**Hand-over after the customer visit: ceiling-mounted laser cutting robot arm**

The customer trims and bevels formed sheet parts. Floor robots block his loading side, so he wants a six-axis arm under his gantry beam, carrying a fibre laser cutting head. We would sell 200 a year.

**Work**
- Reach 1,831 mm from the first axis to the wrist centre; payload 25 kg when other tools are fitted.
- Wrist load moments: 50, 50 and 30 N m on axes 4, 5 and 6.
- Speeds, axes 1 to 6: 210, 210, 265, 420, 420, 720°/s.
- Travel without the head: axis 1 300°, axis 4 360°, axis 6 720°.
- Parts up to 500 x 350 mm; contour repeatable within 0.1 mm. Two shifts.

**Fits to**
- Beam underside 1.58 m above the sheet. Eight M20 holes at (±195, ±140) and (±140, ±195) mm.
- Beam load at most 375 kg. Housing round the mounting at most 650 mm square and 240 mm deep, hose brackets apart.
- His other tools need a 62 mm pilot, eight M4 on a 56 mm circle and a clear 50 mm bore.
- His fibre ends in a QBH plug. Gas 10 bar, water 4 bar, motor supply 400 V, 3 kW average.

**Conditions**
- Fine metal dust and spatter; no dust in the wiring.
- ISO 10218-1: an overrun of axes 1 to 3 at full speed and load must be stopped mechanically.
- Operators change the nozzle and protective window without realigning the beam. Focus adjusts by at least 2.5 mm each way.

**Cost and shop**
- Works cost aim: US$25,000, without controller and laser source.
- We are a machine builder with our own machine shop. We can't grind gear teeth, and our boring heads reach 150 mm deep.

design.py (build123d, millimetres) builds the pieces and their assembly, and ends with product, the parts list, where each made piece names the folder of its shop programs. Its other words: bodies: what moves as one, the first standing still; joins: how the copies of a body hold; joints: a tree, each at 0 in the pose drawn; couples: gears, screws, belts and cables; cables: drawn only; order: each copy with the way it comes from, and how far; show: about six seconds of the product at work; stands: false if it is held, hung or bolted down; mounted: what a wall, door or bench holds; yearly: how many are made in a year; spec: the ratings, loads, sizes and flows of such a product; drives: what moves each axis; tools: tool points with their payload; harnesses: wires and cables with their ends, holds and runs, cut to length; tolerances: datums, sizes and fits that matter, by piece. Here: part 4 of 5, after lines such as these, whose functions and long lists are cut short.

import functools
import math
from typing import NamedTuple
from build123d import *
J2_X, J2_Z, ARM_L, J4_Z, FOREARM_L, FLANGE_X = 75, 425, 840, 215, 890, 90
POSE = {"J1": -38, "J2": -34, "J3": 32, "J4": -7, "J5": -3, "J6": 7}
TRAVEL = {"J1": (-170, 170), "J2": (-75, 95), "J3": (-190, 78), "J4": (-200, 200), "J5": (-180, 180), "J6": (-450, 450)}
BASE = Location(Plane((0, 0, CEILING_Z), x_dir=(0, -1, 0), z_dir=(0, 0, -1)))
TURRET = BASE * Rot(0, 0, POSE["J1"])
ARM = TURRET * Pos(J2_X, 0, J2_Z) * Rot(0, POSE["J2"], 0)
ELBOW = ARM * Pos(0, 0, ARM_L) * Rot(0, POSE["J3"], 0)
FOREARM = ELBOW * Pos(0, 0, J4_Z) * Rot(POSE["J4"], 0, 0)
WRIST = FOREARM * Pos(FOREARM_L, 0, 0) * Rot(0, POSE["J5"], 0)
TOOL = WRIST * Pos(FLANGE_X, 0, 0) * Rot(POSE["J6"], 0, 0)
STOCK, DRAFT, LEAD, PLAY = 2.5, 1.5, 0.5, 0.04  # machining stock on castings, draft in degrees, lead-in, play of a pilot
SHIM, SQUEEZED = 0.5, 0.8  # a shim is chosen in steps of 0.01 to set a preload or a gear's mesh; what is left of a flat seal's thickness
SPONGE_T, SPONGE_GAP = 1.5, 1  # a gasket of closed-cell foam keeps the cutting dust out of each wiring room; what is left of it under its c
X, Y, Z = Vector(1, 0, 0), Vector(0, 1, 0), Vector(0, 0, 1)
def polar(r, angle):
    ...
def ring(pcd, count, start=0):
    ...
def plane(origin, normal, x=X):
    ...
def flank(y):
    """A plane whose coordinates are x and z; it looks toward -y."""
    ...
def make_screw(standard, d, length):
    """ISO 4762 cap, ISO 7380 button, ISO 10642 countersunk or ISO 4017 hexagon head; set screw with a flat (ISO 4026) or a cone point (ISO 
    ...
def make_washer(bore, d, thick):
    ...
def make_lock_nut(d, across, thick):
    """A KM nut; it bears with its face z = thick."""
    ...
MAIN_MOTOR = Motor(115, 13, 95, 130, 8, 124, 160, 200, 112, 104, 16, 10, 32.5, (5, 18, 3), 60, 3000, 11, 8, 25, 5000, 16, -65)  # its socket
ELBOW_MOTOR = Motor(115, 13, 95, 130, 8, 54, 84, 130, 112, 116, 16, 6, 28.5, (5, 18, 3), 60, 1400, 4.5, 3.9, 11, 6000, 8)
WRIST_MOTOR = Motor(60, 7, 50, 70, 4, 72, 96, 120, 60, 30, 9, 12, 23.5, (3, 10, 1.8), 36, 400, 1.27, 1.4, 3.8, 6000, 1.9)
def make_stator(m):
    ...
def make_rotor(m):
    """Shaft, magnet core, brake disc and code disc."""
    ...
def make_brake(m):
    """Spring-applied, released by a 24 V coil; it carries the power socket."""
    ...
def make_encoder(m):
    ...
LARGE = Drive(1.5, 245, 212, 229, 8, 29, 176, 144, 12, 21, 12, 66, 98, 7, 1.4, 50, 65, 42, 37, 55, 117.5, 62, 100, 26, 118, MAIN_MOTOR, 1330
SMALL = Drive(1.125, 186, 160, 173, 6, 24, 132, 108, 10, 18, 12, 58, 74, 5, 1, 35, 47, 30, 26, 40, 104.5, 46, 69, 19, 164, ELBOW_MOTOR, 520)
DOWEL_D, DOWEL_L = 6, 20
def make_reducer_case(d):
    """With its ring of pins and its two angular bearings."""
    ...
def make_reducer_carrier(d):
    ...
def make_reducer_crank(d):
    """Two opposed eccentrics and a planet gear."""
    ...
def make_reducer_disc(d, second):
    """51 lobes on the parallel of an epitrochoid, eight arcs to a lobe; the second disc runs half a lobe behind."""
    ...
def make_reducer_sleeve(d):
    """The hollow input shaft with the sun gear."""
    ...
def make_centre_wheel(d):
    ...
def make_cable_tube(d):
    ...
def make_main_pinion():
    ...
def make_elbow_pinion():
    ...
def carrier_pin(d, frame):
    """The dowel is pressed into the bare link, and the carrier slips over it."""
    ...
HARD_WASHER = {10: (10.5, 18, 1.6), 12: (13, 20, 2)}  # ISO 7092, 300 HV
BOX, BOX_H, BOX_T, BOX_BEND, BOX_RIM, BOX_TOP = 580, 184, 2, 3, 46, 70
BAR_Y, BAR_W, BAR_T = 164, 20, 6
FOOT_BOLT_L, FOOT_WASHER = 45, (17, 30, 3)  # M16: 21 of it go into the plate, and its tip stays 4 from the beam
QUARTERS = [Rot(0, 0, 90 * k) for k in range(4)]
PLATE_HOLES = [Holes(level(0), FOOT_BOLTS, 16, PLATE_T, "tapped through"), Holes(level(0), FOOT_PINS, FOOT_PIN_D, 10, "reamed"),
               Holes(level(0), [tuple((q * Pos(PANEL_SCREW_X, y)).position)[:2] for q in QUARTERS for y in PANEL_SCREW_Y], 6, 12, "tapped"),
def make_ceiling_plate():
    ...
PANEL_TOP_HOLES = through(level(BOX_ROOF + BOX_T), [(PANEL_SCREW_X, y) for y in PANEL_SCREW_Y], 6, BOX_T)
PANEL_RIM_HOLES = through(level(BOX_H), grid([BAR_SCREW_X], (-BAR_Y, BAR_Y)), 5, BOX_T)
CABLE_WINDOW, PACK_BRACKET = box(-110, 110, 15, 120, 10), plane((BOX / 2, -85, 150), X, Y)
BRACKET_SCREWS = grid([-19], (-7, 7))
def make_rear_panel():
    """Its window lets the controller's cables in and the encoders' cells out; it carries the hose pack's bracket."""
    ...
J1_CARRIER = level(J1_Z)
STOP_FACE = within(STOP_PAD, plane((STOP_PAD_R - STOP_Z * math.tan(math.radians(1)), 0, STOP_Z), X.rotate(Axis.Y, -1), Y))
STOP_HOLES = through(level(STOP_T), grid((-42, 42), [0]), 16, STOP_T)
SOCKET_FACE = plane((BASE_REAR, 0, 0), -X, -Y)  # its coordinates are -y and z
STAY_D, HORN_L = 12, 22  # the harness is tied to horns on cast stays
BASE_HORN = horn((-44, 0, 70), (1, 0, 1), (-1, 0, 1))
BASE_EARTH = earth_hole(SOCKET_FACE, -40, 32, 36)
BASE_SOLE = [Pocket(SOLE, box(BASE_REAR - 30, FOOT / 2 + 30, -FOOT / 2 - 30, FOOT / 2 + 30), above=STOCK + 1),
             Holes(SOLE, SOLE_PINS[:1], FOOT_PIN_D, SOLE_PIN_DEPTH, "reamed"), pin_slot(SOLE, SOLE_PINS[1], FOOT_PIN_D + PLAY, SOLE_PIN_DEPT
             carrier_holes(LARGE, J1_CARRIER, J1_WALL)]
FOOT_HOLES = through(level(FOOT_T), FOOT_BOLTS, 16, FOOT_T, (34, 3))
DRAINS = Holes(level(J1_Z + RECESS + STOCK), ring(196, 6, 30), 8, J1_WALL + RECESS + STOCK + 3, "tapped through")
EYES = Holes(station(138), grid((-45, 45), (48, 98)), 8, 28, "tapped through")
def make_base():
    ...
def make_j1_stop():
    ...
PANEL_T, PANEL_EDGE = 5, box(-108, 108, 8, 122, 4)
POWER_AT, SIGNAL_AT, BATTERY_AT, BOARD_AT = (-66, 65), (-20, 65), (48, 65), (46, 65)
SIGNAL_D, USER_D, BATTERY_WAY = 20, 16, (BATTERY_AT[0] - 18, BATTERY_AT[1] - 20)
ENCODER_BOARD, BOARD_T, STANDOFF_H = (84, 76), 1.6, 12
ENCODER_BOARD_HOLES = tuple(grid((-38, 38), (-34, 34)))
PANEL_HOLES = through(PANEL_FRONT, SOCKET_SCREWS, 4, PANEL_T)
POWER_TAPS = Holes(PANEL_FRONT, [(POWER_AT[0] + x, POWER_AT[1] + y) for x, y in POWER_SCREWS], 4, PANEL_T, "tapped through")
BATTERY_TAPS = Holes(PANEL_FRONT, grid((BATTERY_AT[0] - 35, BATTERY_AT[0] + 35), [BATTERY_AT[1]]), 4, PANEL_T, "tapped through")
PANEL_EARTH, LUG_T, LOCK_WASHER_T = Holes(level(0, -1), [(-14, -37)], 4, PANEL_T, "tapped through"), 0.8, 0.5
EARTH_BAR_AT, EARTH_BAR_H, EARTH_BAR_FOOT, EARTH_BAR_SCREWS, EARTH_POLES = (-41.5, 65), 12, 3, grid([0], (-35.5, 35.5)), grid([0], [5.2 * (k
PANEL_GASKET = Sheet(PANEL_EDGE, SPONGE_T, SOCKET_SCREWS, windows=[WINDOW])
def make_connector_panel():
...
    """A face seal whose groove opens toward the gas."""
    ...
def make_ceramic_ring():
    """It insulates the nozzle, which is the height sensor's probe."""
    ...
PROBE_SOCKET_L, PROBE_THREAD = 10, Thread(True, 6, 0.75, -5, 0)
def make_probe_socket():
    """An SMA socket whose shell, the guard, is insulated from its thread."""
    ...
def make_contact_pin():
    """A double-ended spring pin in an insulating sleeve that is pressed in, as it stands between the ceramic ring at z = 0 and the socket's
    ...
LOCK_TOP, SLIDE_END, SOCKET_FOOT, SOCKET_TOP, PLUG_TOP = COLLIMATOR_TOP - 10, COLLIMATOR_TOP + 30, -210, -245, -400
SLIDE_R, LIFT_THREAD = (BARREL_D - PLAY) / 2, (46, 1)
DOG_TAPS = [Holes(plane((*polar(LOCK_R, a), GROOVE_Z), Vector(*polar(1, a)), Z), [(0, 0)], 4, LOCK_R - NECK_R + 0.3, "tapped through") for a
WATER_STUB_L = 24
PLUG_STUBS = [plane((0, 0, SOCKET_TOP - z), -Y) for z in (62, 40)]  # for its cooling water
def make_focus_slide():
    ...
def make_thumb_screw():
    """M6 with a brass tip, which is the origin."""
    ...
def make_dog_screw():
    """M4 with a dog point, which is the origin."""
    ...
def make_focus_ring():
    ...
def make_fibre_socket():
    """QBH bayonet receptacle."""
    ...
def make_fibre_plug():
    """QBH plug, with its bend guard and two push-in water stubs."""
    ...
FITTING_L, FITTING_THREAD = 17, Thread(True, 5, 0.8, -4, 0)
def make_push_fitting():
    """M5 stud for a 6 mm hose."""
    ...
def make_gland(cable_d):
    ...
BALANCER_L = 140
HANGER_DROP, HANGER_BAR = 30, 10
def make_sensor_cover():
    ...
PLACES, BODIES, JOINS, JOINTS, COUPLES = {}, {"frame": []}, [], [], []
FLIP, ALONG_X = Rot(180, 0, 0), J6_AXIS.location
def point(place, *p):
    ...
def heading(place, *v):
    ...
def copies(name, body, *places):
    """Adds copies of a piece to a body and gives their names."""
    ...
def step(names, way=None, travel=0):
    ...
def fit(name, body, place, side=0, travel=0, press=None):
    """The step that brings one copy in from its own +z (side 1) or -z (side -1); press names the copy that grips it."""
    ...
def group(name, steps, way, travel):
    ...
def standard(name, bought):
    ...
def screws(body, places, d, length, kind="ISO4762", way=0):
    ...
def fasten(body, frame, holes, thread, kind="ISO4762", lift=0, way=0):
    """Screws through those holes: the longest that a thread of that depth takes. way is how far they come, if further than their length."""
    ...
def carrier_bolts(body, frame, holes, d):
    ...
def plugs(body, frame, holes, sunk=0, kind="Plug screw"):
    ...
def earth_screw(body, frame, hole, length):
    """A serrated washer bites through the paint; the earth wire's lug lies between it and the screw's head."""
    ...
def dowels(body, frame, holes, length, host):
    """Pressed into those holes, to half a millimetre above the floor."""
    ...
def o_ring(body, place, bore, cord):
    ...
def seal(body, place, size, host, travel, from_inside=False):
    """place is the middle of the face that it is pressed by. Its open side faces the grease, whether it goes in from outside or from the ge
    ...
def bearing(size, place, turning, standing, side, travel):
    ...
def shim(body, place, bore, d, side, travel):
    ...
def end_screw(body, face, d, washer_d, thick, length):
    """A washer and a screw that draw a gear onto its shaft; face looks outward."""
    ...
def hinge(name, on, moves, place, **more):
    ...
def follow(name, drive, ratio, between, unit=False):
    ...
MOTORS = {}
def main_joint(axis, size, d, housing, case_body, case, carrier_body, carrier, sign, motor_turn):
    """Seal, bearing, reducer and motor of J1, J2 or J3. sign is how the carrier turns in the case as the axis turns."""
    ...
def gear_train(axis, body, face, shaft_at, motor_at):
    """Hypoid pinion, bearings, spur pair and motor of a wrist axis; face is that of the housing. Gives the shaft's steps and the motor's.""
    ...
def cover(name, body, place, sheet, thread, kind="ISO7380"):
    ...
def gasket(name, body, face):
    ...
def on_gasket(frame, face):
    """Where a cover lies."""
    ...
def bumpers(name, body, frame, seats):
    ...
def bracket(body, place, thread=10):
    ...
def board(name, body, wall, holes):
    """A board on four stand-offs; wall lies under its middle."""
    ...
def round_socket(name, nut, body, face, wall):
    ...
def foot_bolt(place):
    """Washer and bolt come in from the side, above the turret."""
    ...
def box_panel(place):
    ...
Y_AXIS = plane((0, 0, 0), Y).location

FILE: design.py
for axis, on, moves, place in (("J1", "frame", "turret", TURRET), ("J2", "turret", "upper arm", ARM * Y_AXIS), ("J3", "upper arm", "elbow", ELBOW * Y_AXIS),
                               ("J4", "elbow", "forearm", FOREARM * ALONG_X), ("J5", "forearm", "wrist", WRIST * Y_AXIS), ("J6", "wrist", "tool", TOOL * ALONG_X)):
    hinge(axis, on, moves, place, range=[end - POSE[axis] for end in TRAVEL[axis]])

DOWN = heading(BASE)
PANEL, J1_STOP = on_gasket(BASE, SOCKET_FACE), BASE * STOP_FACE.location
ENCODER_WALL, EARTH_BAR = (PANEL * Pos(*at) * FLIP for at in (BOARD_AT, EARTH_BAR_AT))
base = [fit("Base", "frame", BASE), dowels("frame", BASE, carrier_pin(LARGE, J1_CARRIER), DOWEL_L, "Base-1"), plugs("frame", BASE, DRAINS, STOCK + 1), plugs("frame", BASE, EYES, 10)]
shoulder = [fit("Turret", "turret", TURRET),
            plugs("turret", TURRET, J1_PLUGS), plugs("turret", TURRET, J2_PLUGS), *earth_screw("turret", TURRET, TURRET_EARTH, 8), *bumpers("Bumper", "turret", TURRET, J2_SEATS),
            *main_joint("J1", "Large", LARGE, "Turret-1", "turret", TURRET * J1_CASE.location, "frame", BASE * J1_CARRIER.location, -1, 0), *(s for b in BRACKETS for s in bracket("turret", TURRET * b)),
            *main_joint("J2", "Large", LARGE, "Turret-1", "turret", TURRET * J2_CASE.location, "upper arm", ARM * J2_CARRIER.location, 1, 180),
            *group("base", base, heading(BASE, 0, 0, -1), 60), *carrier_bolts("frame", BASE, BASE_SOLE[-1], LARGE), *earth_screw("frame", BASE, BASE_EARTH, 8),
            fit("J1 stop", "frame", J1_STOP, 1, 30), step(copies("Foot washer", "frame", *(J1_STOP * p for p in STOP_HOLES.places())), heading(J1_STOP), 10),
            screws("frame", [J1_STOP * p for p in STOP_HOLES.places(FOOT_WASHER[2])], 16, FOOT_BOLT_L, "ISO4017")]
panel = [fit("Connector panel", "frame", PANEL), *earth_screw("frame", PANEL, PANEL_EARTH, 6), fit("Power socket", "frame", PANEL * Pos(*POWER_AT, PANEL_T), 1, 30),
         screws("frame", [PANEL * p for p in POWER_TAPS.places(POWER_FLANGE)], 4, 8), *round_socket("Signal socket", "Socket nut M20", "frame", PANEL * Pos(*SIGNAL_AT, PANEL_T), PANEL_T),
         fit("Battery box", "frame", PANEL * Pos(*BATTERY_AT, PANEL_T), 1, 10), screws("frame", [PANEL * p for p in BATTERY_TAPS.places(3)], 4, 8),
         fit("Earth bar", "frame", EARTH_BAR, 1, 15), screws("frame", [EARTH_BAR * Pos(*p, EARTH_BAR_FOOT) for p in EARTH_BAR_SCREWS], 3, 8),
         *board("Encoder board", "frame", ENCODER_WALL, ENCODER_BOARD_HOLES)]

J4, J4_BOSS = FOREARM * ALONG_X, ELBOW * J4_PAD.location
J4_STILL = ELBOW * J4_AXIS.location
j4_shaft, j4_motor = gear_train("J4", "elbow", J4_BOSS, J4_SHAFT, J4_MOTOR)
j4_cartridge = [fit("J4 bearing housing", "elbow", J4_STILL), bearing(J4_BEARING, J4_STILL * Pos(0, 0, J4_BEARINGS[0]), "forearm", "elbow", -1, 25),
                bearing(J4_BEARING, J4_STILL * Pos(0, 0, J4_BEARINGS[1]), "forearm", "elbow", 1, 35), seal("elbow", J4_STILL * Pos(0, 0, J4_CAP_Z), J4_SEAL, "J4 bearing housing-1", 15),
                shim("forearm", J4 * Pos(0, 0, J4_SHOULDER - SHIM), J4_BEARING[0], 90, 1, 20), fit("J4 spindle", "forearm", J4, 1, 125), shim("forearm", J4 * Pos(0, 0, J4_REAR - SHIM), J4_BEARING[0], 90, -1, 70),
                fit("J4 ring gear", "forearm", J4, -1, 70), fasten("forearm", J4, J4_RING_HOLES, 10),
                dowels("forearm", J4, J4_SPINDLE_FRONT[1], 16, "J4 spindle-1"), o_ring("elbow", J4_STILL * Pos(0, 0, J4_O_RING_Z), J4_BORE - 5, 3)]
USER_FACE = on_gasket(ELBOW, BROW)
elbow = [fit("Elbow housing", "elbow", ELBOW), seal("elbow", J4_STILL * Pos(0, 0, J4_ROOM - 1), J4_TAIL_SEAL, "Elbow housing-1", 100, True), *j4_shaft,
         dowels("elbow", ELBOW, ELBOW_PAD_SIDE[-1], 16, "Elbow housing-1"), fit("J4 motor plate", "elbow", J4_BOSS, 1, 30), fasten("elbow", J4_BOSS, J4_PLATE_HOLES, 12), *j4_motor,
         *group("J4 cartridge", j4_cartridge, heading(J4), 110), fasten("elbow", J4_STILL, J4_HOUSING_HOLES, 14),
         *main_joint("J3", "Small", SMALL, "Elbow housing-1", "elbow", ELBOW * J3_CASE.location, "upper arm", ARM * J3_CARRIER.location, -1, 0),
         *(plugs("elbow", ELBOW, holes, 1) for holes in ELBOW_PLUGS), *earth_screw("elbow", ELBOW, ELBOW_EARTH, 8), *bumpers("Elbow bumper", "elbow", ELBOW, J3_SEATS)]

ROOT, J5_STILL = FOREARM * WRIST_ROOT.location, FOREARM * J5_AXIS.location
J5, J6, J6_STILL = WRIST * flank(0).location, TOOL * Pos(-FLANGE_X, 0, 0) * ALONG_X, WRIST * ALONG_X
BEVEL_TURN = -(POSE["J6"] + 180 / BEVEL_WHEEL) * BEVEL_WHEEL / BEVEL_PINION
BEVEL = J5 * Rot(0, 0, BEVEL_TURN)
RING_SHIM, CONE_SHIM = (2 * WRIST_ROOM_R, WRIST_BEARING[1]), (THRUST_BEARING[0], 24)
hinge("bevel shaft", "wrist", "bevel shaft", J5)
j6_cartridge = [fit("J6 spindle", "tool", J6), *group("J6 cap", [fit("J6 cap", "wrist", J6_STILL), seal("wrist", J6_STILL * Pos(0, 0, WRIST_FRONT + CAP_T), WRIST_SEAL, "J6 cap-1", 12)], heading(J6, 0, 0, -1), 130),
                shim("wrist", J6_STILL * Pos(0, 0, WRIST_FRONT), *RING_SHIM, -1, 120),
                bearing(WRIST_BEARING, J6_STILL * Pos(0, 0, J6_BEARING_Z), "tool", "wrist", -1, 120), fit("Lock nut", "tool", J6 * Pos(0, 0, J6_BEARING_Z - J6_NUT_T), -1, 110),
                fit("Bevel wheel", "tool", J6, -1, 100, "J6 spindle-1")]
j5_hub = [fit("J5 hub", "wrist", J5), shim("wrist", J5 * Pos(0, 0, HUB_FLOOR), *CUP_SHIM, 1, 40), bearing(THRUST_BEARING, J5 * Pos(0, 0, HUB_BEARING_U), "bevel shaft", "wrist", 1, 40),
          *group("bevel pinion", [fit("Bevel pinion", "bevel shaft", BEVEL), shim("bevel shaft", J5 * Pos(0, 0, HUB_FLOOR), *CONE_SHIM, 1, 55)], heading(J5, 0, 0, -1), 55),
          dowels("wrist", J5, HUB_FEATURES[-1], 12, "J5 hub-1"), shim("wrist", J5 * Pos(0, 0, HUB_SHOULDER), WRIST_BEARING[0], 68, 1, 35)]
hand = [fit("Wrist housing", "wrist", WRIST), seal("wrist", J6_STILL * Pos(0, 0, WRIST_REAR) * FLIP, J6_TAIL_SEAL, "Wrist housing-1", 12),
        shim("wrist", J6_STILL * Pos(0, 0, J6_BEARING_Z - SHIM), *RING_SHIM, 1, 20),
        *group("J6 cartridge", j6_cartridge, heading(J6), 125), fasten("wrist", J6_STILL, J6_CAP_HOLES, 11), dowels("wrist", WRIST, WRIST_BOSS[-1], 12, "Wrist housing-1"),
        *group("J5 hub", j5_hub, heading(J5), 35), fasten("wrist", J5, HUB_HOLES, 9.5)]
j5_shaft, j5_motor = gear_train("J5", "forearm", ROOT, WRIST_SHAFTS["J5"], WRIST_MOTORS["J5"])
j6_shaft, j6_motor = gear_train("J6", "forearm", ROOT, WRIST_SHAFTS["J6"], WRIST_MOTORS["J6"])
FORK_SIDE = FOREARM * flank(-FORK_OUTER).location
wrist = [fit("Wrist arm", "forearm", FOREARM), seal("forearm", J5_STILL * Pos(0, 0, FORK_INNER) * FLIP, WRIST_SEAL, "Wrist arm-1", 12),
         shim("forearm", J5_STILL * Pos(0, 0, J5_BEARING_U - SHIM), *RING_SHIM, 1, 65),
         bearing(WRIST_BEARING, J5_STILL * Pos(0, 0, J5_BEARING_U), "wrist", "forearm", 1, 65), shim("forearm", J5_STILL * Pos(0, 0, J5_BEARING_TOP), *RING_SHIM, 1, 55),
         fit("Clamp ring", "forearm", J5_STILL, 1, 55), fasten("forearm", J5_STILL, CLAMP_HOLES, 9, "ISO10642"),
         *group("hand", hand, heading(J5, 0, 0, -1), 50), fit("J5 ring gear", "wrist", J5, 1, 55), fasten("wrist", J5, J5_RING_HOLES, 11),
         shim("bevel shaft", J5 * Pos(0, 0, J5_BEARING_TOP), *CONE_SHIM, 1, 55), fit("J6 ring gear", "bevel shaft", BEVEL, 1, 55, "Bevel pinion-1"),
         *end_screw("bevel shaft", BEVEL * Pos(0, 0, J6_RING_FACE), 6, 22, 2.5, 16), *j5_shaft, *j6_shaft,
         dowels("forearm", FOREARM, FORK_ROOT[-1], 45, "Wrist arm-1"), fit("Wrist motor plate", "forearm", ROOT, 1, 45), fasten("forearm", ROOT, WRIST_PLATE_HOLES, 11), *j5_motor, *j6_motor,
         fit("Wrist gasket", "forearm", FORK_SIDE, 1, 10), *cover("Wrist cover", "forearm", FORK_SIDE * Pos(0, 0, SQUEEZED * GASKET_T), FORK_COVER, 8),
         *(plugs("forearm", FOREARM, holes, 1) for holes in FORK_PLUGS)]
follow("J4 shaft", "J4", HYPOID["J4"].ratio, ["J4 hypoid pinion-1", "J4 ring gear-1"], True)
follow("J5 shaft", "J5", HYPOID["J5"].ratio, ["J5 hypoid pinion-1", "J5 ring gear-1"], True)
follow("bevel shaft", "J6", -BEVEL_WHEEL / BEVEL_PINION, ["Bevel pinion-1", "Bevel wheel-1"])
follow("J6 shaft", "bevel shaft", HYPOID["J6"].ratio, ["J6 hypoid pinion-1", "J6 ring gear-1"], True)  # it also turns with J5, which carries the bevel shaft

FLANGE, BEAM = TOOL * ALONG_X, TOOL * Pos(BEAM_X, 0, 0)
SENSOR_WALL, SENSOR_LID = TOOL * SENSOR_FLOOR.location * Pos(*SENSOR_BOARD_AT), on_gasket(TOOL, HOLDER_SIDE)
FITTINGS = [BEAM * p for p in WATER_HOLES.places() + GAS_PORT[1].places()]
lens_cell = [fit("Lens cell", "tool", BEAM), fit("Collimating lens", "tool", BEAM * Pos(0, 0, COLLIMATOR_LENS - LENS_T), -1, 20),
             fit("Lens ring", "tool", BEAM * Pos(0, 0, COLLIMATOR_LENS - LENS_T) * FLIP, 1, 15)]
PROBE_SOCKET = BEAM * PROBE_FACE.location
cone = [fit("Nozzle cone", "tool", BEAM), fit("Probe socket", "tool", PROBE_SOCKET, 1, 15), fit("Contact pin", "tool", BEAM * CONTACT_HOLE.places()[0], 1, 30, "Nozzle cone-1"),
        dowels("tool", BEAM, CERAMIC_PIN, 6, "Nozzle cone-1")]
drawer = [fit("Window drawer", "tool", BEAM), fit("Drawer gasket", "tool", BEAM * DRAWER_FACE.location, -1, TONGUE_L + 4), fit("Window", "tool", BEAM * Pos(0, 0, WINDOW_TOP), 1, 10),
          fit("Window seal", "tool", BEAM * Pos(0, 0, WINDOW_TOP + WINDOW_T), 1, 10)]
focus_slide = [fit("Focus slide", "tool", BEAM * Rot(0, 0, 180)), fit("Focus ring", "tool", BEAM, -1, 25), step(copies("Fibre socket", "tool", BEAM) + copies("Fibre plug", "tool", BEAM), heading(BEAM, 0, 0, -1), 20)]
optics = [fit("Head body", "tool", BEAM), *(plugs("tool", BEAM, plug, 0.5, "Water plug") for plug in WATER_PLUGS),
          fit("Collimator tube", "tool", BEAM, -1, 20), *group("lens cell", lens_cell, heading(BEAM, 0, 0, -1), 65),
          *(fit("Centring screw", "tool", BEAM * tap.places()[0], 1, 12) for tap in CENTRING_TAPS), *group("focus slide", focus_slide, heading(BEAM, 0, 0, -1), 35),
          *(fit("Dog screw", "tool", BEAM * tap.places(floor + 0.25 - tap.at.origin.dot(tap.at.z_dir))[0], 1, 12)
            for tap, floor in (*((tap, NECK_R - 0.05 - GROOVE_DEPTH) for tap in DOG_TAPS), (KEY_TAP, BARREL_D / 2 - GROOVE_DEPTH))),
          fit("Thumb screw", "tool", BEAM * plane((SLIDE_R, 0, CLAMP_Z), X, Z).location, 1, 12),
          fit("Focus tube", "tool", BEAM, 1, 20), fit("Focusing lens", "tool", BEAM * Pos(0, 0, FOCUS_LENS + LENS_T) * FLIP, -1, 70), fit("Lens ring", "tool", BEAM * Pos(0, 0, FOCUS_LENS + LENS_T), 1, 60),
          *group("cone", cone, heading(BEAM), 20), *group("drawer", drawer, heading(BEAM, 1, 0, 0), TONGUE_L + 14), fasten("tool", BEAM, DRAWER_HOLES, 7),
          o_ring("tool", BEAM * Pos(0, 0, (O_RING_FLOOR + CONE_END) / 2), *CERAMIC_O_RING), fit("Ceramic ring", "tool", BEAM, 1, 10), fit("Ceramic nut", "tool", BEAM, 1, 22),
          fit("Nozzle", "tool", BEAM, 1, 12), step(copies("Push-in fitting", "tool", *FITTINGS), heading(FITTINGS[0]), 10)]
head = [dowels("tool", J6, FLANGE_HOLES[1], 12, "J6 spindle-1"), fit("Head adapter", "tool", FLANGE, 1, 15), fasten("tool", FLANGE, ADAPTER_HOLES, 8),
        dowels("tool", FLANGE, ADAPTER_FEATURES[-1], 12, "Head adapter-1"), step(copies("Head holder", "tool", TOOL), heading(FLANGE), 15), fasten("tool", TOOL, STEM_SCREW, 22),
        *board("Sensor board", "tool", SENSOR_WALL, SENSOR_BOARD_HOLES), *(fit(name, "tool", TOOL * hole.places()[0], 1, 15) for name, hole in (("Gland", GLAND_HOLE), ("Probe gland", PROBE_GLAND))),
        *bracket("tool", TOOL * HOSE_BRACKET.location, 9.5),
        *group("optics", optics, heading(FLANGE), 20), fasten("tool", BEAM, BODY_HOLES, 10),
        gasket("Sensor", "tool", TOOL * HOLDER_SIDE.location), *cover("Sensor cover", "tool", SENSOR_LID, SENSOR_COVER, COVER_THREAD + SPONGE_GAP)]

SHOULDER_CAP, ELBOW_CAP = on_gasket(ARM, SHOULDER_RIM), on_gasket(ARM, ELBOW_RIM)
CAP_SOCKET = SHOULDER_CAP * Pos(0, 0, CAPS[SHOULDER_CAP_D][1])
HANGER = BASE * Pos(248, -403, 701) * Rot(0, 0, -12) * Rot(0, -15, 0)
LINE_END, LINE_L = point(HANGER, 0, 0, -5), 745

BALANCER = Location(LINE_END, BASE.orientation) * Pos(0, 0, -LINE_L - BALANCER_L)  # plumb over the hanger, which the hoses pull a little aside
BOX_PANELS, BOX_BARS = [BASE * q for q in QUARTERS], [BASE * Pos(0, y, BOX_H - BOX_T - BAR_T) for y in (-BAR_Y, BAR_Y)]
PACK = BOX_PANELS[2] * PACK_BRACKET.location
rear_panel = [fit("Rear panel", "frame", BOX_PANELS[2]), *bracket("frame", PACK),
              step(copies(standard("Nut M5", "ISO4032 M5"), "frame", *(PACK * Pos(*p, -BOX_T) * FLIP for p in BRACKET_SCREWS)), heading(PACK, 0, 0, -1), 10)]
ORDER = [fit("Ceiling plate", "frame", BASE), dowels("frame", BASE, PLATE_HOLES[1], 20, "Ceiling plate-1"),
         *group("shoulder", shoulder, DOWN, 30), *(s for place in FOOT_HOLES.places() for s in foot_bolt(BASE * place)),
         *group("upper arm", [fit("Upper arm", "upper arm", ARM), fit("Core plug", "upper arm", ARM * CORE_PLUG_AT.location, 1, 15, "Upper arm-1"),
                              *(dowels("upper arm", ARM, carrier_pin(*seat), DOWEL_L, "Upper arm-1") for seat in ((LARGE, J2_CARRIER), (SMALL, J3_CARRIER))),
                              *(fit("Stop pin", "upper arm", ARM * at.offset(-deep).location, 1, 50, "Upper arm-1") for at, deep in zip(PIN_POSTS, PIN_DEPTHS))], heading(ARM, 0, -1, 0), 30),
         *carrier_bolts("upper arm", ARM, ARM_OUTER[-2], LARGE),
         *group("elbow", elbow, heading(ARM, 0, 1, 0), 30), *carrier_bolts("upper arm", ARM, ARM_OUTER[-1], SMALL),
         *earth_screw("upper arm", ARM, ARM_EARTH, 8),
         step(copies("Forearm", "forearm", FOREARM), heading(J4), 20), fasten("forearm", FOREARM, FOREARM_HOLES, 13, way=FOREARM_FRONT - FOREARM_REAR),
         fit("Blanking plug", "forearm", FOREARM * BULKHEAD.location, 1, FOREARM_FRONT + 20 - BULKHEAD.origin.X), *earth_screw("forearm", FOREARM, FOREARM_EARTH, 8),
         *group("wrist", wrist, heading(J4), 150),
         *({"put": [name], "path": [heading(J4, 0, 0, 64), heading(FOREARM, 0, 0, z)]}
           for name, (_, z) in zip(fasten("forearm", FOREARM, WRIST_ARM_HOLES, MOTOR_PLATE_T + WRIST_THREAD)["put"], WRIST_SCREWS)),
         {**fit("Elbow grommet", "elbow", ELBOW * ELBOW_GROMMET.location), "in_place": "opened"},
         gasket("Panel", "frame", BASE * SOCKET_FACE.location), *group("panel", panel, heading(PANEL), 50), fasten("frame", PANEL, PANEL_HOLES, 9 + SPONGE_GAP),
         gasket("User panel", "elbow", ELBOW * BROW.location),
         *group("user panel", [fit("User panel", "elbow", USER_FACE), *round_socket("User socket", "Socket nut M16", "elbow", USER_FACE * Pos(*USER_SOCKET, COVER_T), COVER_T),
                               *round_socket("Parking socket", "Socket nut M16", "elbow", USER_FACE * Pos(*PARKING_SOCKET, COVER_T), COVER_T)], heading(USER_FACE), 30),
         fasten("elbow", USER_FACE, USER_PLATE.holes, COVER_THREAD + SPONGE_GAP, "ISO7380"), gasket("Shoulder cap", "upper arm", ARM * SHOULDER_RIM.location),
         *group("shoulder cap", [fit("Shoulder cap", "upper arm", SHOULDER_CAP), *round_socket("User socket", "Socket nut M16", "upper arm", CAP_SOCKET, CAP_WALL)], heading(SHOULDER_CAP), 20),
         fasten("upper arm", SHOULDER_CAP, cap_holes(SHOULDER_CAP_D), 9),
         gasket("Elbow cap", "upper arm", ARM * ELBOW_RIM.location), fit("Elbow cap", "upper arm", ELBOW_CAP, 1, 20), fasten("upper arm", ELBOW_CAP, cap_holes(ELBOW_CAP_D), 9),
         gasket("Elbow cover", "elbow", ELBOW * BACK.location), *cover("Elbow cover", "elbow", on_gasket(ELBOW, BACK), ELBOW_COVER, COVER_THREAD + SPONGE_GAP),
         gasket("Forearm", "forearm", FOREARM * SIDE_FACE.location), *cover("Forearm cover", "forearm", on_gasket(FOREARM, SIDE_FACE), SIDE_COVER, COVER_THREAD + SPONGE_GAP),
         fit("J4 motor cover", "elbow", J4_BOSS, 1, GUARD_H + 4), fasten("elbow", J4_BOSS, GUARD_HOLES, 8, "ISO7380"),
         step(copies("Hood", "turret", TURRET), heading(TURRET), 300),
         *(s for name, thick, seat in (*(("Large washer", LARGE_WASHER[2], p) for p in HOOD_FRONT_HOLES.places()), ("Hood washer", HOOD_WASHER[2], HOOD_TOP_SEAT.location))
           for s in (fit(name, "turret", TURRET * seat, 1, 30), screws("turret", [TURRET * seat * Pos(0, 0, thick)], 5, 16, way=40))),
         *head,
         *box_panel(BOX_PANELS[0]), *box_panel(BOX_PANELS[1]), *box_panel(BOX_PANELS[3]), step(copies("Box bar", "frame", *BOX_BARS), heading(BASE, -1, 0, 0), BOX),
         *group("rear panel", rear_panel, heading(BASE, -1, 0, 0), 90), fasten("frame", BOX_PANELS[2], PANEL_TOP_HOLES, 11, "ISO7380", way=BOX_H + 30),
         screws("frame", [place * p for place in BOX_PANELS[::2] for p in PANEL_RIM_HOLES.places()], 5, 8, "ISO7380"),
         step(copies("Balancer", "frame", BALANCER) + copies("Hose hanger", "hanger", HANGER), DOWN, 20)]


# ---------------------------------------------------------------- Wiring
# Supplies, from the controller's cabinet, whose breakers guard them and whose stop circuit cuts the 400 V and the 24 V:
#   400 V three-phase, one amplifier an axis: module A of the power socket > J1, J2 (8 A, AWG16), J3 (3.9 A, AWG20), J4 to J6 (1.4 A, AWG22)
#   Earth: the two terminals on the socket's frame > the connector panel, and the earth bar > one wire to each motor and to each casting that the phases pass
#   24 V, one output a brake: module B of the power socket > J1 to J3 (1 A), J4 to J6 (0.4 A)
#   5 V, 0.6 A and six serial pairs: signal socket > encoder board > the six encoders; 6 V from the battery box, through a resettable fuse, backs their counters.
#     Each pair's screen goes from its encoder's plug to the board, whose screws earth it at the panel
#   12 V and one input for a tool of the user's: signal socket > socket in the shoulder cap > user socket on the elbow.
#     Its lead is parked on a blank socket, where no current flows
#   12 V, 20 mA and the height signal: hose pack > sensor board in the head > guarded coaxial lead > probe contact of the nozzle
# The joints twist the wiring by 600 to 800 degrees a metre where it lies on their axes, which no jacketed cable bears for long. So all of it is
# fine-stranded PTFE wire and 2 mm screened pairs, which lie loose and greased in a spiral guard, and are tied with each axis at the middle of its range.
# The fibre comes down outside, beside a conduit with the cutting gas, the cooling water and the sensor's cable. Both hang from a spring balancer
# and reach the head in a slack loop, which covers the cutting table; the fibre's is the longer, so that the conduit takes any pull.
# They don't reach over the axes' whole ranges, so the controller's limits keep the head over the table while they are fitted.
def end(on, by, place, **more):
    return {"on": on, "by": by, "at": point(place, 0, 0, 0), "out": heading(place), "row": heading(place, 1, 0, 0), **more}


def place_on(frame, at, along, **more):
    return {"at": point(frame, *at), "along": heading(frame, *Vector(along).normalized()), **more}


def pins(place, spots, first=1, prefix=""):
    return {f"{prefix}{k}": point(place, *p, 0) for k, p in enumerate(spots, first)}


def on_horn(frame, at, casting, d, side=1):
    """A tie round a bundle of diameter d; a second one lies on the horn's other side."""
    return place_on(frame * at.location, (side * (STAY_D + d + 1) / 2, 0, 3 * side), Z, tie=casting)


def across(place, k, d, side=1):
    """A tie through a bracket's slot."""
    return place_on(place, (side * (BRACKET_T + d) / 2 - BRACKET_T / 2, 0, BRACKET_H - 6), Y, tie=f"Cable bracket-{k}")


def via(frame, *points):
    return [point(frame, *p) for p in points]


AXES = list(TRAVEL)
AXIS_MOTORS = dict(zip(AXES, (MAIN_MOTOR, MAIN_MOTOR, ELBOW_MOTOR, WRIST_MOTOR, WRIST_MOTOR, WRIST_MOTOR)))
PHASES = {MAIN_MOTOR: ("AWG16", 1), ELBOW_MOTOR: ("AWG20", 1), WRIST_MOTOR: ("AWG22", 0.4)}  # wire; amps of the brake
PLUGS = {MAIN_MOTOR: ("M17 6", "M12 8"), ELBOW_MOTOR: ("M12 power 6", "M12 8"), WRIST_MOTOR: ("M12 power 6", "M8 8")}  # sealed; those for power are made for 630 V, and earth mates first
PLUG_SIDE = Vector(*polar(1, MAIN_MOTOR.socket_angle + 90))
ANGLED = {"J1": (-PLUG_SIDE - Z).normalized(), "J2": (PLUG_SIDE - Z).normalized(), "J4": -Y}  # the cable's way out of an angled plug, in the motor's frame
PHASE_COLOURS, BRAKE_COLOURS = {"U": "red", "V": "white", "W": "black"}, {"B+": "yellow", "B-": "blue"}
ENCODER_CORES = [("bare screen", 0), ("red", 0.1), ("black", 0.1), ("orange", 0.001), ("brown", 0.001), ("blue", 0.02), ("white", 0.02)]
POWER_INSERT, SIGNAL_INSERT = PANEL * Pos(*POWER_AT, PANEL_T - POWER_BACK) * FLIP, PANEL * Pos(*SIGNAL_AT, PANEL_T - 12) * FLIP
SIGNAL_PINS = ring(13, 12) + ring(6.5, 6) + [(0, 0)]


def encoder_nets(k):
    """The screen, the supply, the battery and the serial pair."""
    return ["SCREEN", "+5V", "0V", "VB", "0V", f"D{k}P", f"D{k}N"]


def sleeved(*run):
    """Wherever the single wires rub or can be touched, they lie in a sleeve."""
    return {"via": list(run), "cover": "sleeve"}


def loose(*run):
    """Over a joint they slide on each other in a spiral guard."""
    return {"via": list(run), "cover": "spiral"}


def earth_wire(start, finish, size):
    return ["PE", start, finish, f"{size} PTFE flex green-yellow 600 V", 0]


def earth_lug_end(screw, face, way):
    return {"on": f"Earth screw {screw}", "by": "ring M4", "at": point(face, 0, 0, LOCK_WASHER_T), "out": heading(face, *way), "row": heading(face)}


BAR_FACE = EARTH_BAR * Pos(0, 0, EARTH_BAR_H)
main = {"name": "Arm harness", "after": "@wrist", "wires": [], "cables": [],
        "ends": {"power": end("Power socket-1", "spring", POWER_INSERT, pins={**pins(POWER_INSERT, POWER_POLES["A"], prefix="A"), **pins(POWER_INSERT, POWER_POLES["B"], prefix="B")}),
                 "earth bar": end("Earth bar-1", "spring", BAR_FACE, pins=pins(BAR_FACE, EARTH_POLES[1:], 2))}}
for k, (axis, size) in enumerate(AXIS_MOTORS.items()):
    (place, names), (wire, brake_amps) = MOTORS[axis], PHASES[size]
    more = {"keyed": "marked with its axis", **({"exit": heading(place, *ANGLED[axis])} if axis in ANGLED else {})}
    for part, on, plug, socket in zip(("motor", "encoder"), names[2:], PLUGS[size], size.sockets):
        main["ends"][f"{axis} {part}"] = end(on, plug, place * socket.location, **more)
    main["ends"][f"{axis} board"] = {"board": "Encoder board-1", "ref": f"J{k + 1}", "keyed": "marked with its axis"}
    main["wires"] += [[f"{axis} {core}", f"power.A{3 * k + n}", f"{axis} motor.{n}", f"{wire} PTFE flex {colour} 600 V", size.amps] for n, (core, colour) in enumerate(PHASE_COLOURS.items(), 1)]
    main["wires"].append(earth_wire(f"earth bar.{k + 2}", f"{axis} motor.4", wire))
    main["wires"] += [[f"{axis} {core}", f"power.B{2 * k + n}", f"{axis} motor.{4 + n}", f"AWG22 PTFE flex {colour} 600 V", brake_amps] for n, (core, colour) in enumerate(BRAKE_COLOURS.items(), 1)]
    screen, *supply, plus, minus = ([net, str(n), str(n), *core] for n, (net, core) in enumerate(zip(encoder_nets(k + 1), ENCODER_CORES), 1))
    main["wires"] += [[net, f"{axis} board.{n}", f"{axis} encoder.{n}", f"AWG26 PTFE flex {colour} 600 V", amps] for net, n, _, colour, amps in supply]
    main["cables"].append({"kind": "1x2x0.08 screened PTFE robot cable", "d": 2, "from": f"{axis} board", "to": f"{axis} encoder", "cores": [screen, plus, minus]})
EARTHS = [("turret earth", TURRET, TURRET_EARTH, Y, "AWG16"), ("base earth", BASE, BASE_EARTH, Y, "AWG16"),
          ("elbow earth", ELBOW, ELBOW_EARTH, -X, "AWG20"), ("arm earth", ARM, ARM_EARTH, X, "AWG20"), ("forearm earth", FOREARM, FOREARM_EARTH, X, "AWG20")]
for n, (name, frame, hole, way, wire) in enumerate(EARTHS, 1):
    main["ends"][name] = earth_lug_end(f"M4x8-{n}", frame * hole.places()[0], way)
    main["wires"].append(earth_wire(f"earth bar.{len(AXES) + 1 + n}", f"{name}.1", wire))
earth_links = [{"name": name, "after": "Encoder board-1", "ends": {"socket": end("Power socket-1", "spring", POWER_INSERT * Pos(*terminal)), "earth": other},
                "runs": [["socket", length, "earth"]], "wires": [earth_wire("socket.1", "earth.1", "AWG14")]}
               for terminal, (name, other, length) in zip(POWER_POLES["PE"], [("Earth bar link", end("Earth bar-1", "spring", BAR_FACE * Pos(*EARTH_POLES[0])), 60),
                                                                              ("Panel earth link", earth_lug_end("M4x6-1", PANEL * PANEL_EARTH.places()[0], -X), 60)])]
main["holds"] = {"base": on_horn(BASE, BASE_HORN, "Base-1", 18), "deck 1": across(TURRET * BRACKETS[0], 1, 18), "deck 2": across(TURRET * BRACKETS[1], 2, 16),
                 "arm 1": on_horn(ARM, ARM_HORNS[0], "Upper arm-1", 14, -1), "arm 2": on_horn(ARM, ARM_HORNS[1], "Upper arm-1", 14, -1), "elbow": on_horn(ELBOW, ELBOW_HORN, "Elbow housing-1", 14),
                 "grommet": place_on(ELBOW * ELBOW_GROMMET.location, (0, 0, -ELBOW_SIDE_WALL / 2), Z, by="Elbow grommet-1", after="Elbow grommet-1"),
                 "forearm": on_horn(FOREARM, FOREARM_HORN, "Forearm-1", 10)}
main["runs"] = [{"via": ["power", 205, "base"], "cover": "ties"}, {"via": ["earth bar", 200, "base"], "cover": "ties"},
                *({"via": [f"{axis} board", 188, *via(BASE, (-105, -50, 80), (-68, -14, 84)), "base"], "cover": "twisted"} for axis in AXES),
                loose("base", 455, *via(BASE, (-8, 0, 145), (0, 0, 190)), *via(TURRET, (4, -3, 315), (35, 0, 372), (105, 8, 382)), "deck 1", 95, "deck 2",
                      555, *via(TURRET, (45, 100, 392), (62, 35, 414), (75, -20, 419), (75, -130, 425)), *via(ARM, (-15, -182, 25)), "arm 1",
                      497, *via(ARM, (-112, -170, 420)), "arm 2",
                      505, *via(ARM, (-40, -158, 785), (-10, -152, 832), (-2, -100, 840)), *via(ELBOW, (-2, 12, 0), (-3, 50, 35)), "elbow",
                      512, *via(ELBOW, (30, 5, 198), (110, 0, 215)), *via(FOREARM, (290, 0, 0)), "forearm"),
                sleeved("deck 2", 170, "J1 motor"), sleeved("deck 2", 195, "J1 encoder"), sleeved("deck 1", 125, "J2 motor"), sleeved("deck 1", 155, "J2 encoder"),
                ["earth bar", 70, "base earth"], ["deck 1", 120, "turret earth"], ["arm 1", 175, "arm earth"], ["elbow", 80, "elbow earth"], ["forearm", 160, "forearm earth"],
                sleeved("elbow", 126, *via(ELBOW, (30, 25, 160)), "grommet"),
                sleeved("grommet", 95, "J3 motor"), sleeved("grommet", 140, "J3 encoder"), sleeved("grommet", 245, "J4 motor"), sleeved("grommet", 240, "J4 encoder"),
                sleeved("forearm", 120, "J5 motor"), sleeved("forearm", 140, "J5 encoder"), sleeved("forearm", 125, "J6 motor"), sleeved("forearm", 135, "J6 encoder")]

SIGNALS = [f"D{k}{leg}" for k in range(1, 7) for leg in "PN"] + ["+5V", "0V", "SCREEN"]
SIGNAL_CORES = {"+5V": ("AWG24 red", 0.6), "0V": ("AWG24 black", 0.6), "SCREEN": ("AWG24 grey", 0)}
signal = {"name": "Signal lead", "after": "Encoder board-1",
          "ends": {"socket": end("Signal socket-1", "solder", SIGNAL_INSERT, pins=pins(SIGNAL_INSERT, SIGNAL_PINS[:len(SIGNALS)])), "board": {"board": "Encoder board-1", "ref": "J7"}},
          "runs": [{"via": ["socket", 95, "board"], "cover": "twisted"}],
          "wires": [[net, f"socket.{n}", f"board.{n}", *SIGNAL_CORES.get(net, ("AWG24 blue" if n % 2 else "AWG24 white", 0.02))] for n, net in enumerate(SIGNALS, 1)]}
battery = {"name": "Battery lead", "after": "Encoder board-1",
           "ends": {"cells": end("Battery box-1", "lead", PANEL * Pos(*BATTERY_WAY, PANEL_T) * FLIP, pitch=2), "board": {"board": "Encoder board-1", "ref": "J8"}},
           "runs": [["cells", 110, "board"]], "wires": [["BAT", "cells.1", "board.1", "AWG26 red", 0.01], ["0V", "cells.2", "board.2", "AWG26 black", 0.01]]}

SENSOR_CORES, SENSOR_D, SENSOR_NETS = [("black", 0.005), ("blue", 0.02), ("bare screen", 0), ("brown", 0.02)], 6, ["OUT", "0V", "0V", "+12V"]
USER_CORES, USER_WIRES_D = [("OUT", "black", 0.005), ("0V", "blue", 0.02), ("+12V", "brown", 0.02)], 4
USER_PINS, M12_PINS = range(len(SIGNALS) + 1, len(SIGNALS) + 4), (4, 3, 1)  # A-coded: 1 plus, 3 minus, 4 signal
M12_INSERT = [*ring(5, 4, 45), (0, 0)]
USER_INSERT, CAP_INSERT = (face * Pos(0, 0, -10) * FLIP for face in (USER_FACE * Pos(*USER_SOCKET, COVER_T), CAP_SOCKET))


def user_wires(start, start_pins, finish):
    return [[net, f"{start}.{a}", f"{finish}.{b}", f"AWG22 PTFE flex {colour} 600 V", amps] for (net, colour, amps), a, b in zip(USER_CORES, start_pins, M12_PINS)]


# The user cable parts at a socket in the shoulder cap, so that the cap comes off and the outer, flexing length can be changed
user = {"name": "User cable", "after": "@wrist", "wires": user_wires("socket", USER_PINS, "cap"),
        "ends": {"socket": end("Signal socket-1", "solder", SIGNAL_INSERT, pins=pins(SIGNAL_INSERT, SIGNAL_PINS[len(SIGNALS):], len(SIGNALS) + 1)),
                 "cap": end("User socket-2", "M12 5", CAP_SOCKET * Pos(0, 0, 14), after="@shoulder cap")},
        "holds": {"base": on_horn(BASE, BASE_HORN, "Base-1", USER_WIRES_D, -1), "ear": place_on(TURRET * BRACKETS[2], (-BRACKET_T - 4, 0, BRACKET_NOTCHES[1]), Z, tie="Cable bracket-3")},
        "runs": [loose("socket", 205, *via(BASE, (-70, 10, 45)), "base", 810, *via(BASE, (4, 12, 130), (0, 13, 190)),
                       *via(TURRET, (-7, -12, 318), (-50, -35, 358), (-125, -85, 335), (-120, -135, 275), (-50, -150, 240)), "ear"),
                 {"via": ["ear", 430, *via(TURRET, (15, -280, 245), (50, -355, 320), (72, -358, 405)), "cap"], "cover": "conduit 5"}]}
arm_user = {"name": "Inner user cable", "after": "@wrist", "wires": user_wires("cap", M12_PINS, "user"),
            "ends": {"cap": end("User socket-2", "solder", CAP_INSERT, pins=pins(CAP_INSERT, M12_INSERT), after="@shoulder cap"),
                     "user": end("User socket-1", "solder", USER_INSERT, pins=pins(USER_INSERT, M12_INSERT), after="@user panel")},
            "holds": {"arm 1": on_horn(ARM, ARM_HORNS[0], "Upper arm-1", USER_WIRES_D), "arm 2": on_horn(ARM, ARM_HORNS[1], "Upper arm-1", USER_WIRES_D),
                      "elbow": on_horn(ELBOW, ELBOW_HORN, "Elbow housing-1", USER_WIRES_D, -1)},
            "runs": [loose("cap", 250, *via(ARM, (5, -200, 40), (-50, -185, 110)), "arm 1", 479, *via(ARM, (-88, -172, 420)), "arm 2",
                           510, *via(ARM, (-22, -158, 785), (6, -150, 828), (9, -100, 837)), *via(ELBOW, (9, 10, 0), (12, 48, 35)), "elbow", 300, *via(ELBOW, (60, 15, 150), (105, 8, 80)), "user")]}

tool_lead = {"name": "Tool lead", "cables": [{"kind": "M12 sensor cable", "d": SENSOR_D, "from": "user", "to": "parked", "amps": 0.02}],
             "ends": {name: end(on, "M12 5", USER_FACE * Pos(*at, COVER_T + 14)) for name, on, at in (("user", "User socket-1", USER_SOCKET), ("parked", "Parking socket-1", PARKING_SOCKET))},
             "runs": [["user", 330, *via(ELBOW, (275, -20, -30), (335, -25, 50), (305, 0, 90), (280, 20, 10)), "parked"]]}

PACK_D, FIBRE_D, SUPPLY_TAIL = 28, 8, 145
PACK_RISE = [(-265, 65, 525), (-165, 65, 830), (-105, 40, 1045), (-50, -125, 1195), (-10, -300, 1015), (25, -360, 870)]
PACK_FALL = [(510, -425, 730), (760, -370, 770), (795, -325, 900), (630, -365, 1080)]
FIBRE_RISE = [(-265, 95, 525), (-150, 95, 830), (-65, 45, 1025), (-20, -60, 1075), (10, -155, 1040), (40, -240, 900)]
FIBRE_FALL = [(370, -440, 870), (420, -490, 1110), (530, -600, 1280), (710, -680, 1250), (790, -670, 1080), (730, -590, 930), (645, -500, 910)]
probe = {"name": "Probe lead", "after": "@optics",
         "ends": {"board": {"board": "Sensor board-1", "ref": "J2", "exit": heading(TOOL), "fitted_in_place": True},  # its plug is crimped on after the lead has passed the gland
                  "nozzle": end("Probe socket-1", "SMA", PROBE_SOCKET * Pos(0, 0, PROBE_SOCKET_L))},
         "holds": {"gland": place_on(TOOL * PROBE_GLAND.places()[0], (0, 0, 12), Z, by="Probe gland-1")},
         "runs": [["board", 85, *via(TOOL, (128, -17, -15)), "gland"], sleeved("gland", 175, *via(TOOL, (128, -22, 80), (138, -55, 122), (165, -75, 128)), "nozzle")],
         "cables": [{"kind": "PTFE coax", "d": 1.8, "from": "board", "to": "nozzle", "amps": 0.001}]}  # its screen is the guard


def supply_end(hold):
    """Where a line goes on along the beam, to the laser source, the height controller, the chiller and the gas bottle."""
    return {"by": "open", "at": [round(p - SUPPLY_TAIL * v, 1) for p, v in zip(hold["at"], hold["along"])], "out": hold["along"]}


def slung(cover, loop, loop_points, fall, fall_points):
    """From the box in a loop to the hanger, and from there in a second loop to the head."""
    return {"via": ["source", SUPPLY_TAIL + 1, "box", loop, *via(BASE, *loop_points), "hanger", fall, *via(BASE, *fall_points), "head"], "cover": cover}


# The water passes the fibre's plug, then the head's body
PLUG_IN, PLUG_OUT = (end("Fibre plug-1", "fitting", BEAM * at.offset(WATER_STUB_L).location) for at in PLUG_STUBS)
BODY_IN, BODY_OUT, GAS_IN = (end(f"Push-in fitting-{k}", "fitting", place * Pos(0, 0, FITTING_L)) for k, place in enumerate(FITTINGS, 1))
HOSES = {"water in": (PLUG_IN, "blue", 300, [(110, -75, -170), (150, -100, -230), (175, -85, -300)]), "water out": (BODY_OUT, "black", 295, [(100, -55, -140), (150, -95, -40)]),
         "gas": (GAS_IN, "black", 390, [(88, -55, -140), (120, -85, 50)])}  # end, colour, length, and points on its way
water_link = {"name": "Water link", "cables": [{"kind": "blue PU hose 6x4", "d": 6, "from": "plug", "to": "body"}], "ends": {"plug": PLUG_OUT, "body": BODY_IN},
              "runs": [["plug", 240, *via(TOOL, (188, -65, -260), (200, -80, -150)), "body"]]}
pack_tie, fibre_tie = ({**across(PACK, 5, *bundle), "along": heading(BASE, *Vector(1, 0, 3).normalized())} for bundle in ((PACK_D, 1), (FIBRE_D, -1)))
head_tie = {**across(TOOL * HOSE_BRACKET.location, 4, PACK_D + 3, -1), "along": heading(TOOL, *Vector(0, -2, 3).normalized())}
sensor_cable = {"kind": "3x0.25 screened robot cable", "d": SENSOR_D, "from": "source", "to": "board",
                "cores": [[net, str(n), str(n), *core] for n, (net, core) in enumerate(zip(SENSOR_NETS, SENSOR_CORES), 1)]}
pack = {"name": "Hose pack", "cables": [*({"kind": f"{colour} PU hose 6x4", "d": 6, "from": "source", "to": name} for name, (_, colour, *_) in HOSES.items()), sensor_cable],
        "ends": {"source": supply_end(pack_tie), "board": {"board": "Sensor board-1", "ref": "J1", "after": "Gland-1", "fitted_in_place": True}, **{name: hose[0] for name, hose in HOSES.items()}},
        "holds": {"box": pack_tie, "hanger": place_on(HANGER, (0, 0, HANGER_DROP + (HANGER_BAR + PACK_D + 3) / 2), X, tie="Hose hanger-1"),
                  "head": head_tie, "gland": place_on(TOOL * GLAND_HOLE.places()[0], (0, 0, 12), -Z, by="Gland-1")},
        "runs": [slung("conduit 23", 1960, PACK_RISE, 1130, PACK_FALL),
                 ["head", 305, *via(TOOL, (100, -60, -165), (125, -75, -205), (127, -35, -235)), "gland", 75, "board"],
                 *(["head", length, *via(TOOL, *way), name] for name, (_, _, length, way) in HOSES.items())]}
fibre = {"name": "Laser fibre", "cables": [{"kind": "armoured delivery fibre", "d": FIBRE_D, "from": "source", "to": "head"}],
         "ends": {"source": supply_end(fibre_tie), "head": end("Fibre plug-1", "lead", BEAM * Pos(0, 0, PLUG_TOP) * FLIP)},
         "holds": {"box": fibre_tie, "hanger": place_on(HANGER, (16, -(HANGER_BAR + FIBRE_D + 1) / 2, HANGER_DROP - 2), X, tie="Hose hanger-1")},
         "runs": [slung("sleeve", 1720, FIBRE_RISE, 1450, FIBRE_FALL)]}
BALANCER_LINE = [point(BALANCER, 0, 0, BALANCER_L), LINE_END]
JOINTS.append({"name": "balancer", "type": "cord", "on": "frame", "moves": "hanger", "at": BALANCER_LINE[0], "axis": DOWN, "range": [-300, 400], "holds_by": ["Balancer-1", "Hose hanger-1"]})
HARNESSES = [main, *earth_links, signal, battery, user, arm_user, tool_lead, probe, water_link, pack, fibre]

if __name__ == "__main__":
    assembly = Compound(children=[
        *[place * make_turret() for place in PLACES["Turret"]],  # Turret
        *[place * make_washer(4.3, 8, LOCK_WASHER_T) for place in PLACES["Lock washer M4"]],  # Lock washer M4
        *[place * make_reducer_case(LARGE) for place in PLACES["Large reducer case"]],  # Large reducer case
        *[place * make_reducer_carrier(LARGE) for place in PLACES["Large reducer carrier"]],  # Large reducer carrier
        *[place * make_reducer_sleeve(LARGE) for place in PLACES["Large reducer sleeve"]],  # Large reducer sleeve
        *[place * make_reducer_crank(LARGE) for place in PLACES["Large reducer crank"]],  # Large reducer crank
        *[place * make_reducer_disc(LARGE, False) for place in PLACES["Large reducer disc A"]],  # Large reducer disc A
        *[place * make_reducer_disc(LARGE, True) for place in PLACES["Large reducer disc B"]],  # Large reducer disc B
        *[place * make_centre_wheel(LARGE) for place in PLACES["Large centre wheel"]],  # Large centre wheel
        *[place * make_stator(MAIN_MOTOR) for place in PLACES["Large motor stator"]],  # Large motor stator
        *[place * make_rotor(MAIN_MOTOR) for place in PLACES["Large motor rotor"]],  # Large motor rotor
        *[place * make_brake(MAIN_MOTOR) for place in PLACES["Large motor brake"]],  # Large motor brake
        *[place * make_encoder(MAIN_MOTOR) for place in PLACES["Large motor encoder"]],  # Large motor encoder
        *[place * make_main_pinion() for place in PLACES["Large pinion"]],  # Large pinion
        *[place * make_cable_tube(LARGE) for place in PLACES["Large cable tube"]],  # Large cable tube
        *[place * make_cable_bracket() for place in PLACES["Cable bracket"]],  # Cable bracket
        *[place * make_base() for place in PLACES["Base"]],  # Base
        *[place * make_j1_stop() for place in PLACES["J1 stop"]],  # J1 stop
        *[place * make_washer(*HARD_WASHER[12]) for place in PLACES["Hard washer M12"]],  # Hard washer M12
        *[place * make_connector_panel() for place in PLACES["Connector panel"]],  # Connector panel
        *[place * make_power_socket() for place in PLACES["Power socket"]],  # Power socket
        *[place * make_earth_bar() for place in PLACES["Earth bar"]],  # Earth bar
        *[place * make_round_socket(SIGNAL_D, 28, 20, 12) for place in PLACES["Signal socket"]],  # Signal socket
        *[place * make_thin_nut(SIGNAL_D, 24, 3) for place in PLACES["Socket nut M20"]],  # Socket nut M20
        *[place * make_battery_box() for place in PLACES["Battery box"]],  # Battery box
        *[place * make_standoff() for place in PLACES["Stand-off"]],  # Stand-off
        *[place * make_board(ENCODER_BOARD, ENCODER_BOARD_HOLES) for place in PLACES["Encoder board"]],  # Encoder board
        *[place * make_hypoid_pinion(HYPOID["J4"]) for place in PLACES["J4 hypoid pinion"]],  # J4 hypoid pinion
        *[place * make_spur_wheel(SPURS["J4"][1]) for place in PLACES["Spur wheel"]],  # Spur wheel
        *[place * make_spur_wheel(SPURS["J6"][1]) for place in PLACES["J6 spur wheel"]],  # J6 spur wheel
        *[place * make_stator(WRIST_MOTOR) for place in PLACES["Wrist motor stator"]],  # Wrist motor stator
        *[place * make_rotor(WRIST_MOTOR) for place in PLACES["Wrist motor rotor"]],  # Wrist motor rotor
        *[place * make_brake(WRIST_MOTOR) for place in PLACES["Wrist motor brake"]],  # Wrist motor brake
        *[place * make_encoder(WRIST_MOTOR) for place in PLACES["Wrist motor encoder"]],  # Wrist motor encoder
        *[place * make_spur_pinion(SPURS["J4"][0]) for place in PLACES["Spur pinion"]],  # Spur pinion
        *[place * make_spur_pinion(SPURS["J6"][0]) for place in PLACES["J6 spur pinion"]],  # J6 spur pinion
        *[place * make_j4_bearing_housing() for place in PLACES["J4 bearing housing"]],  # J4 bearing housing
        *[place * make_j4_spindle() for place in PLACES["J4 spindle"]],  # J4 spindle
        *[place * make_j4_ring_gear() for place in PLACES["J4 ring gear"]],  # J4 ring gear
        *[place * make_elbow_housing() for place in PLACES["Elbow housing"]],  # Elbow housing
        *[place * make_j4_motor_plate() for place in PLACES["J4 motor plate"]],  # J4 motor plate
        *[place * make_reducer_case(SMALL) for place in PLACES["Small reducer case"]],  # Small reducer case
        *[place * make_reducer_carrier(SMALL) for place in PLACES["Small reducer carrier"]],  # Small reducer carrier
        *[place * make_reducer_sleeve(SMALL) for place in PLACES["Small reducer sleeve"]],  # Small reducer sleeve
        *[place * make_reducer_crank(SMALL) for place in PLACES["Small reducer crank"]],  # Small reducer crank
        *[place * make_reducer_disc(SMALL, False) for place in PLACES["Small reducer disc A"]],  # Small reducer disc A
        *[place * make_reducer_disc(SMALL, True) for place in PLACES["Small reducer disc B"]],  # Small reducer disc B
        *[place * make_centre_wheel(SMALL) for place in PLACES["Small centre wheel"]],  # Small centre wheel
        *[place * make_stator(ELBOW_MOTOR) for place in PLACES["Small motor stator"]],  # Small motor stator
        *[place * make_rotor(ELBOW_MOTOR) for place in PLACES["Small motor rotor"]],  # Small motor rotor
        *[place * make_brake(ELBOW_MOTOR) for place in PLACES["Small motor brake"]],  # Small motor brake
        *[place * make_encoder(ELBOW_MOTOR) for place in PLACES["Small motor encoder"]],  # Small motor encoder
        *[place * make_elbow_pinion() for place in PLACES["Small pinion"]],  # Small pinion
        *[place * make_cable_tube(SMALL) for place in PLACES["Small cable tube"]],  # Small cable tube
        *[place * make_grommet(ELBOW_GROMMET_D, ELBOW_GROMMET_BORE, ELBOW_SIDE_WALL) for place in PLACES["Elbow grommet"]],  # Elbow grommet
        *[place * make_j6_spindle() for place in PLACES["J6 spindle"]],  # J6 spindle
        *[place * make_j6_cap() for place in PLACES["J6 cap"]],  # J6 cap
        *[place * make_lock_nut(WRIST_BEARING[0], 80, J6_NUT_T) for place in PLACES["Lock nut"]],  # Lock nut
        *[place * make_bevel_wheel() for place in PLACES["Bevel wheel"]],  # Bevel wheel
        *[place * make_j5_hub() for place in PLACES["J5 hub"]],  # J5 hub
        *[place * make_bevel_pinion() for place in PLACES["Bevel pinion"]],  # Bevel pinion
        *[place * make_wrist_housing() for place in PLACES["Wrist housing"]],  # Wrist housing
        *[place * make_hypoid_pinion(HYPOID["J5"]) for place in PLACES["J5 hypoid pinion"]],  # J5 hypoid pinion
        *[place * make_bearing_spacer() for place in PLACES["Bearing spacer"]],  # Bearing spacer
        *[place * make_lock_nut(*PINION_NUT) for place in PLACES["Pinion nut"]],  # Pinion nut
        *[place * make_hypoid_pinion(HYPOID["J6"]) for place in PLACES["J6 hypoid pinion"]],  # J6 hypoid pinion
        *[place * make_wrist_arm() for place in PLACES["Wrist arm"]],  # Wrist arm
        *[place * make_clamp_ring() for place in PLACES["Clamp ring"]],  # Clamp ring
        *[place * make_j5_ring_gear() for place in PLACES["J5 ring gear"]],  # J5 ring gear
        *[place * make_j6_ring_gear() for place in PLACES["J6 ring gear"]],  # J6 ring gear
        *[place * make_wrist_motor_plate() for place in PLACES["Wrist motor plate"]],  # Wrist motor plate
        *[place * make_gasket(FORK_GASKET) for place in PLACES["Wrist gasket"]],  # Wrist gasket
        *[place * make_gasket(PANEL_GASKET) for place in PLACES["Panel gasket"]],  # Panel gasket
        *[place * make_cap_gasket(SHOULDER_CAP_D) for place in PLACES["Shoulder cap gasket"]],  # Shoulder cap gasket
        *[place * make_cap_gasket(ELBOW_CAP_D) for place in PLACES["Elbow cap gasket"]],  # Elbow cap gasket
        *[place * make_gasket(BACK_GASKET) for place in PLACES["Elbow cover gasket"]],  # Elbow cover gasket
        *[place * make_gasket(USER_GASKET) for place in PLACES["User panel gasket"]],  # User panel gasket
        *[place * make_gasket(SIDE_GASKET) for place in PLACES["Forearm gasket"]],  # Forearm gasket
        *[place * make_gasket(SENSOR_GASKET) for place in PLACES["Sensor gasket"]],  # Sensor gasket
        *[place * make_gasket(DRAWER_GASKET) for place in PLACES["Drawer gasket"]],  # Drawer gasket
        *[place * make_blanking_plug() for place in PLACES["Blanking plug"]],  # Blanking plug
        *[place * make_wrist_cover() for place in PLACES["Wrist cover"]],  # Wrist cover
        *[place * make_head_body() for place in PLACES["Head body"]],  # Head body
        *[place * make_collimator_tube() for place in PLACES["Collimator tube"]],  # Collimator tube
        *[place * make_lens_cell() for place in PLACES["Lens cell"]],  # Lens cell
        *[place * make_focus_slide() for place in PLACES["Focus slide"]],  # Focus slide
        *[place * make_thumb_screw() for place in PLACES["Thumb screw"]],  # Thumb screw
        *[place * make_dog_screw() for place in PLACES["Dog screw"]],  # Dog screw
        *[place * make_lens() for place in PLACES["Collimating lens"]],  # Collimating lens
        *[place * make_lens_ring() for place in PLACES["Lens ring"]],  # Lens ring
        *[place * make_screw("ISO4027", 3, CENTRING_L) for place in PLACES["Centring screw"]],  # Centring screw
        *[place * make_fibre_socket() for place in PLACES["Fibre socket"]],  # Fibre socket
        *[place * make_fibre_plug() for place in PLACES["Fibre plug"]],  # Fibre plug
        *[place * make_focus_ring() for place in PLACES["Focus ring"]],  # Focus ring
        *[place * make_focus_tube() for place in PLACES["Focus tube"]],  # Focus tube
        *[place * make_lens() for place in PLACES["Focusing lens"]],  # Focusing lens
        *[place * make_nozzle_cone() for place in PLACES["Nozzle cone"]],  # Nozzle cone
        *[place * make_window_drawer() for place in PLACES["Window drawer"]],  # Window drawer
        *[place * make_window_seal() for place in PLACES["Window seal"]],  # Window seal
        *[place * make_window() for place in PLACES["Window"]],  # Window
        *[place * make_ceramic_ring() for place in PLACES["Ceramic ring"]],  # Ceramic ring
        *[place * make_ceramic_nut() for place in PLACES["Ceramic nut"]],  # Ceramic nut
        *[place * make_probe_socket() for place in PLACES["Probe socket"]],  # Probe socket
        *[place * make_contact_pin() for place in PLACES["Contact pin"]],  # Contact pin
        *[place * make_nozzle() for place in PLACES["Nozzle"]],  # Nozzle
        *[place * make_push_fitting() for place in PLACES["Push-in fitting"]],  # Push-in fitting
        *[place * make_head_adapter() for place in PLACES["Head adapter"]],  # Head adapter
        *[place * make_head_holder() for place in PLACES["Head holder"]],  # Head holder
        *[place * make_board(SENSOR_BOARD, SENSOR_BOARD_HOLES) for place in PLACES["Sensor board"]],  # Sensor board
        *[place * make_gland(SENSOR_D) for place in PLACES["Gland"]],  # Gland
        *[place * make_gland(2.4) for place in PLACES["Probe gland"]],  # Probe gland
        *[place * make_sensor_cover() for place in PLACES["Sensor cover"]],  # Sensor cover
        *[place * make_rear_panel() for place in PLACES["Rear panel"]],  # Rear panel
        *[place * make_ceiling_plate() for place in PLACES["Ceiling plate"]],  # Ceiling plate
        *[place * make_washer(*FOOT_WASHER) for place in PLACES["Foot washer"]],  # Foot washer
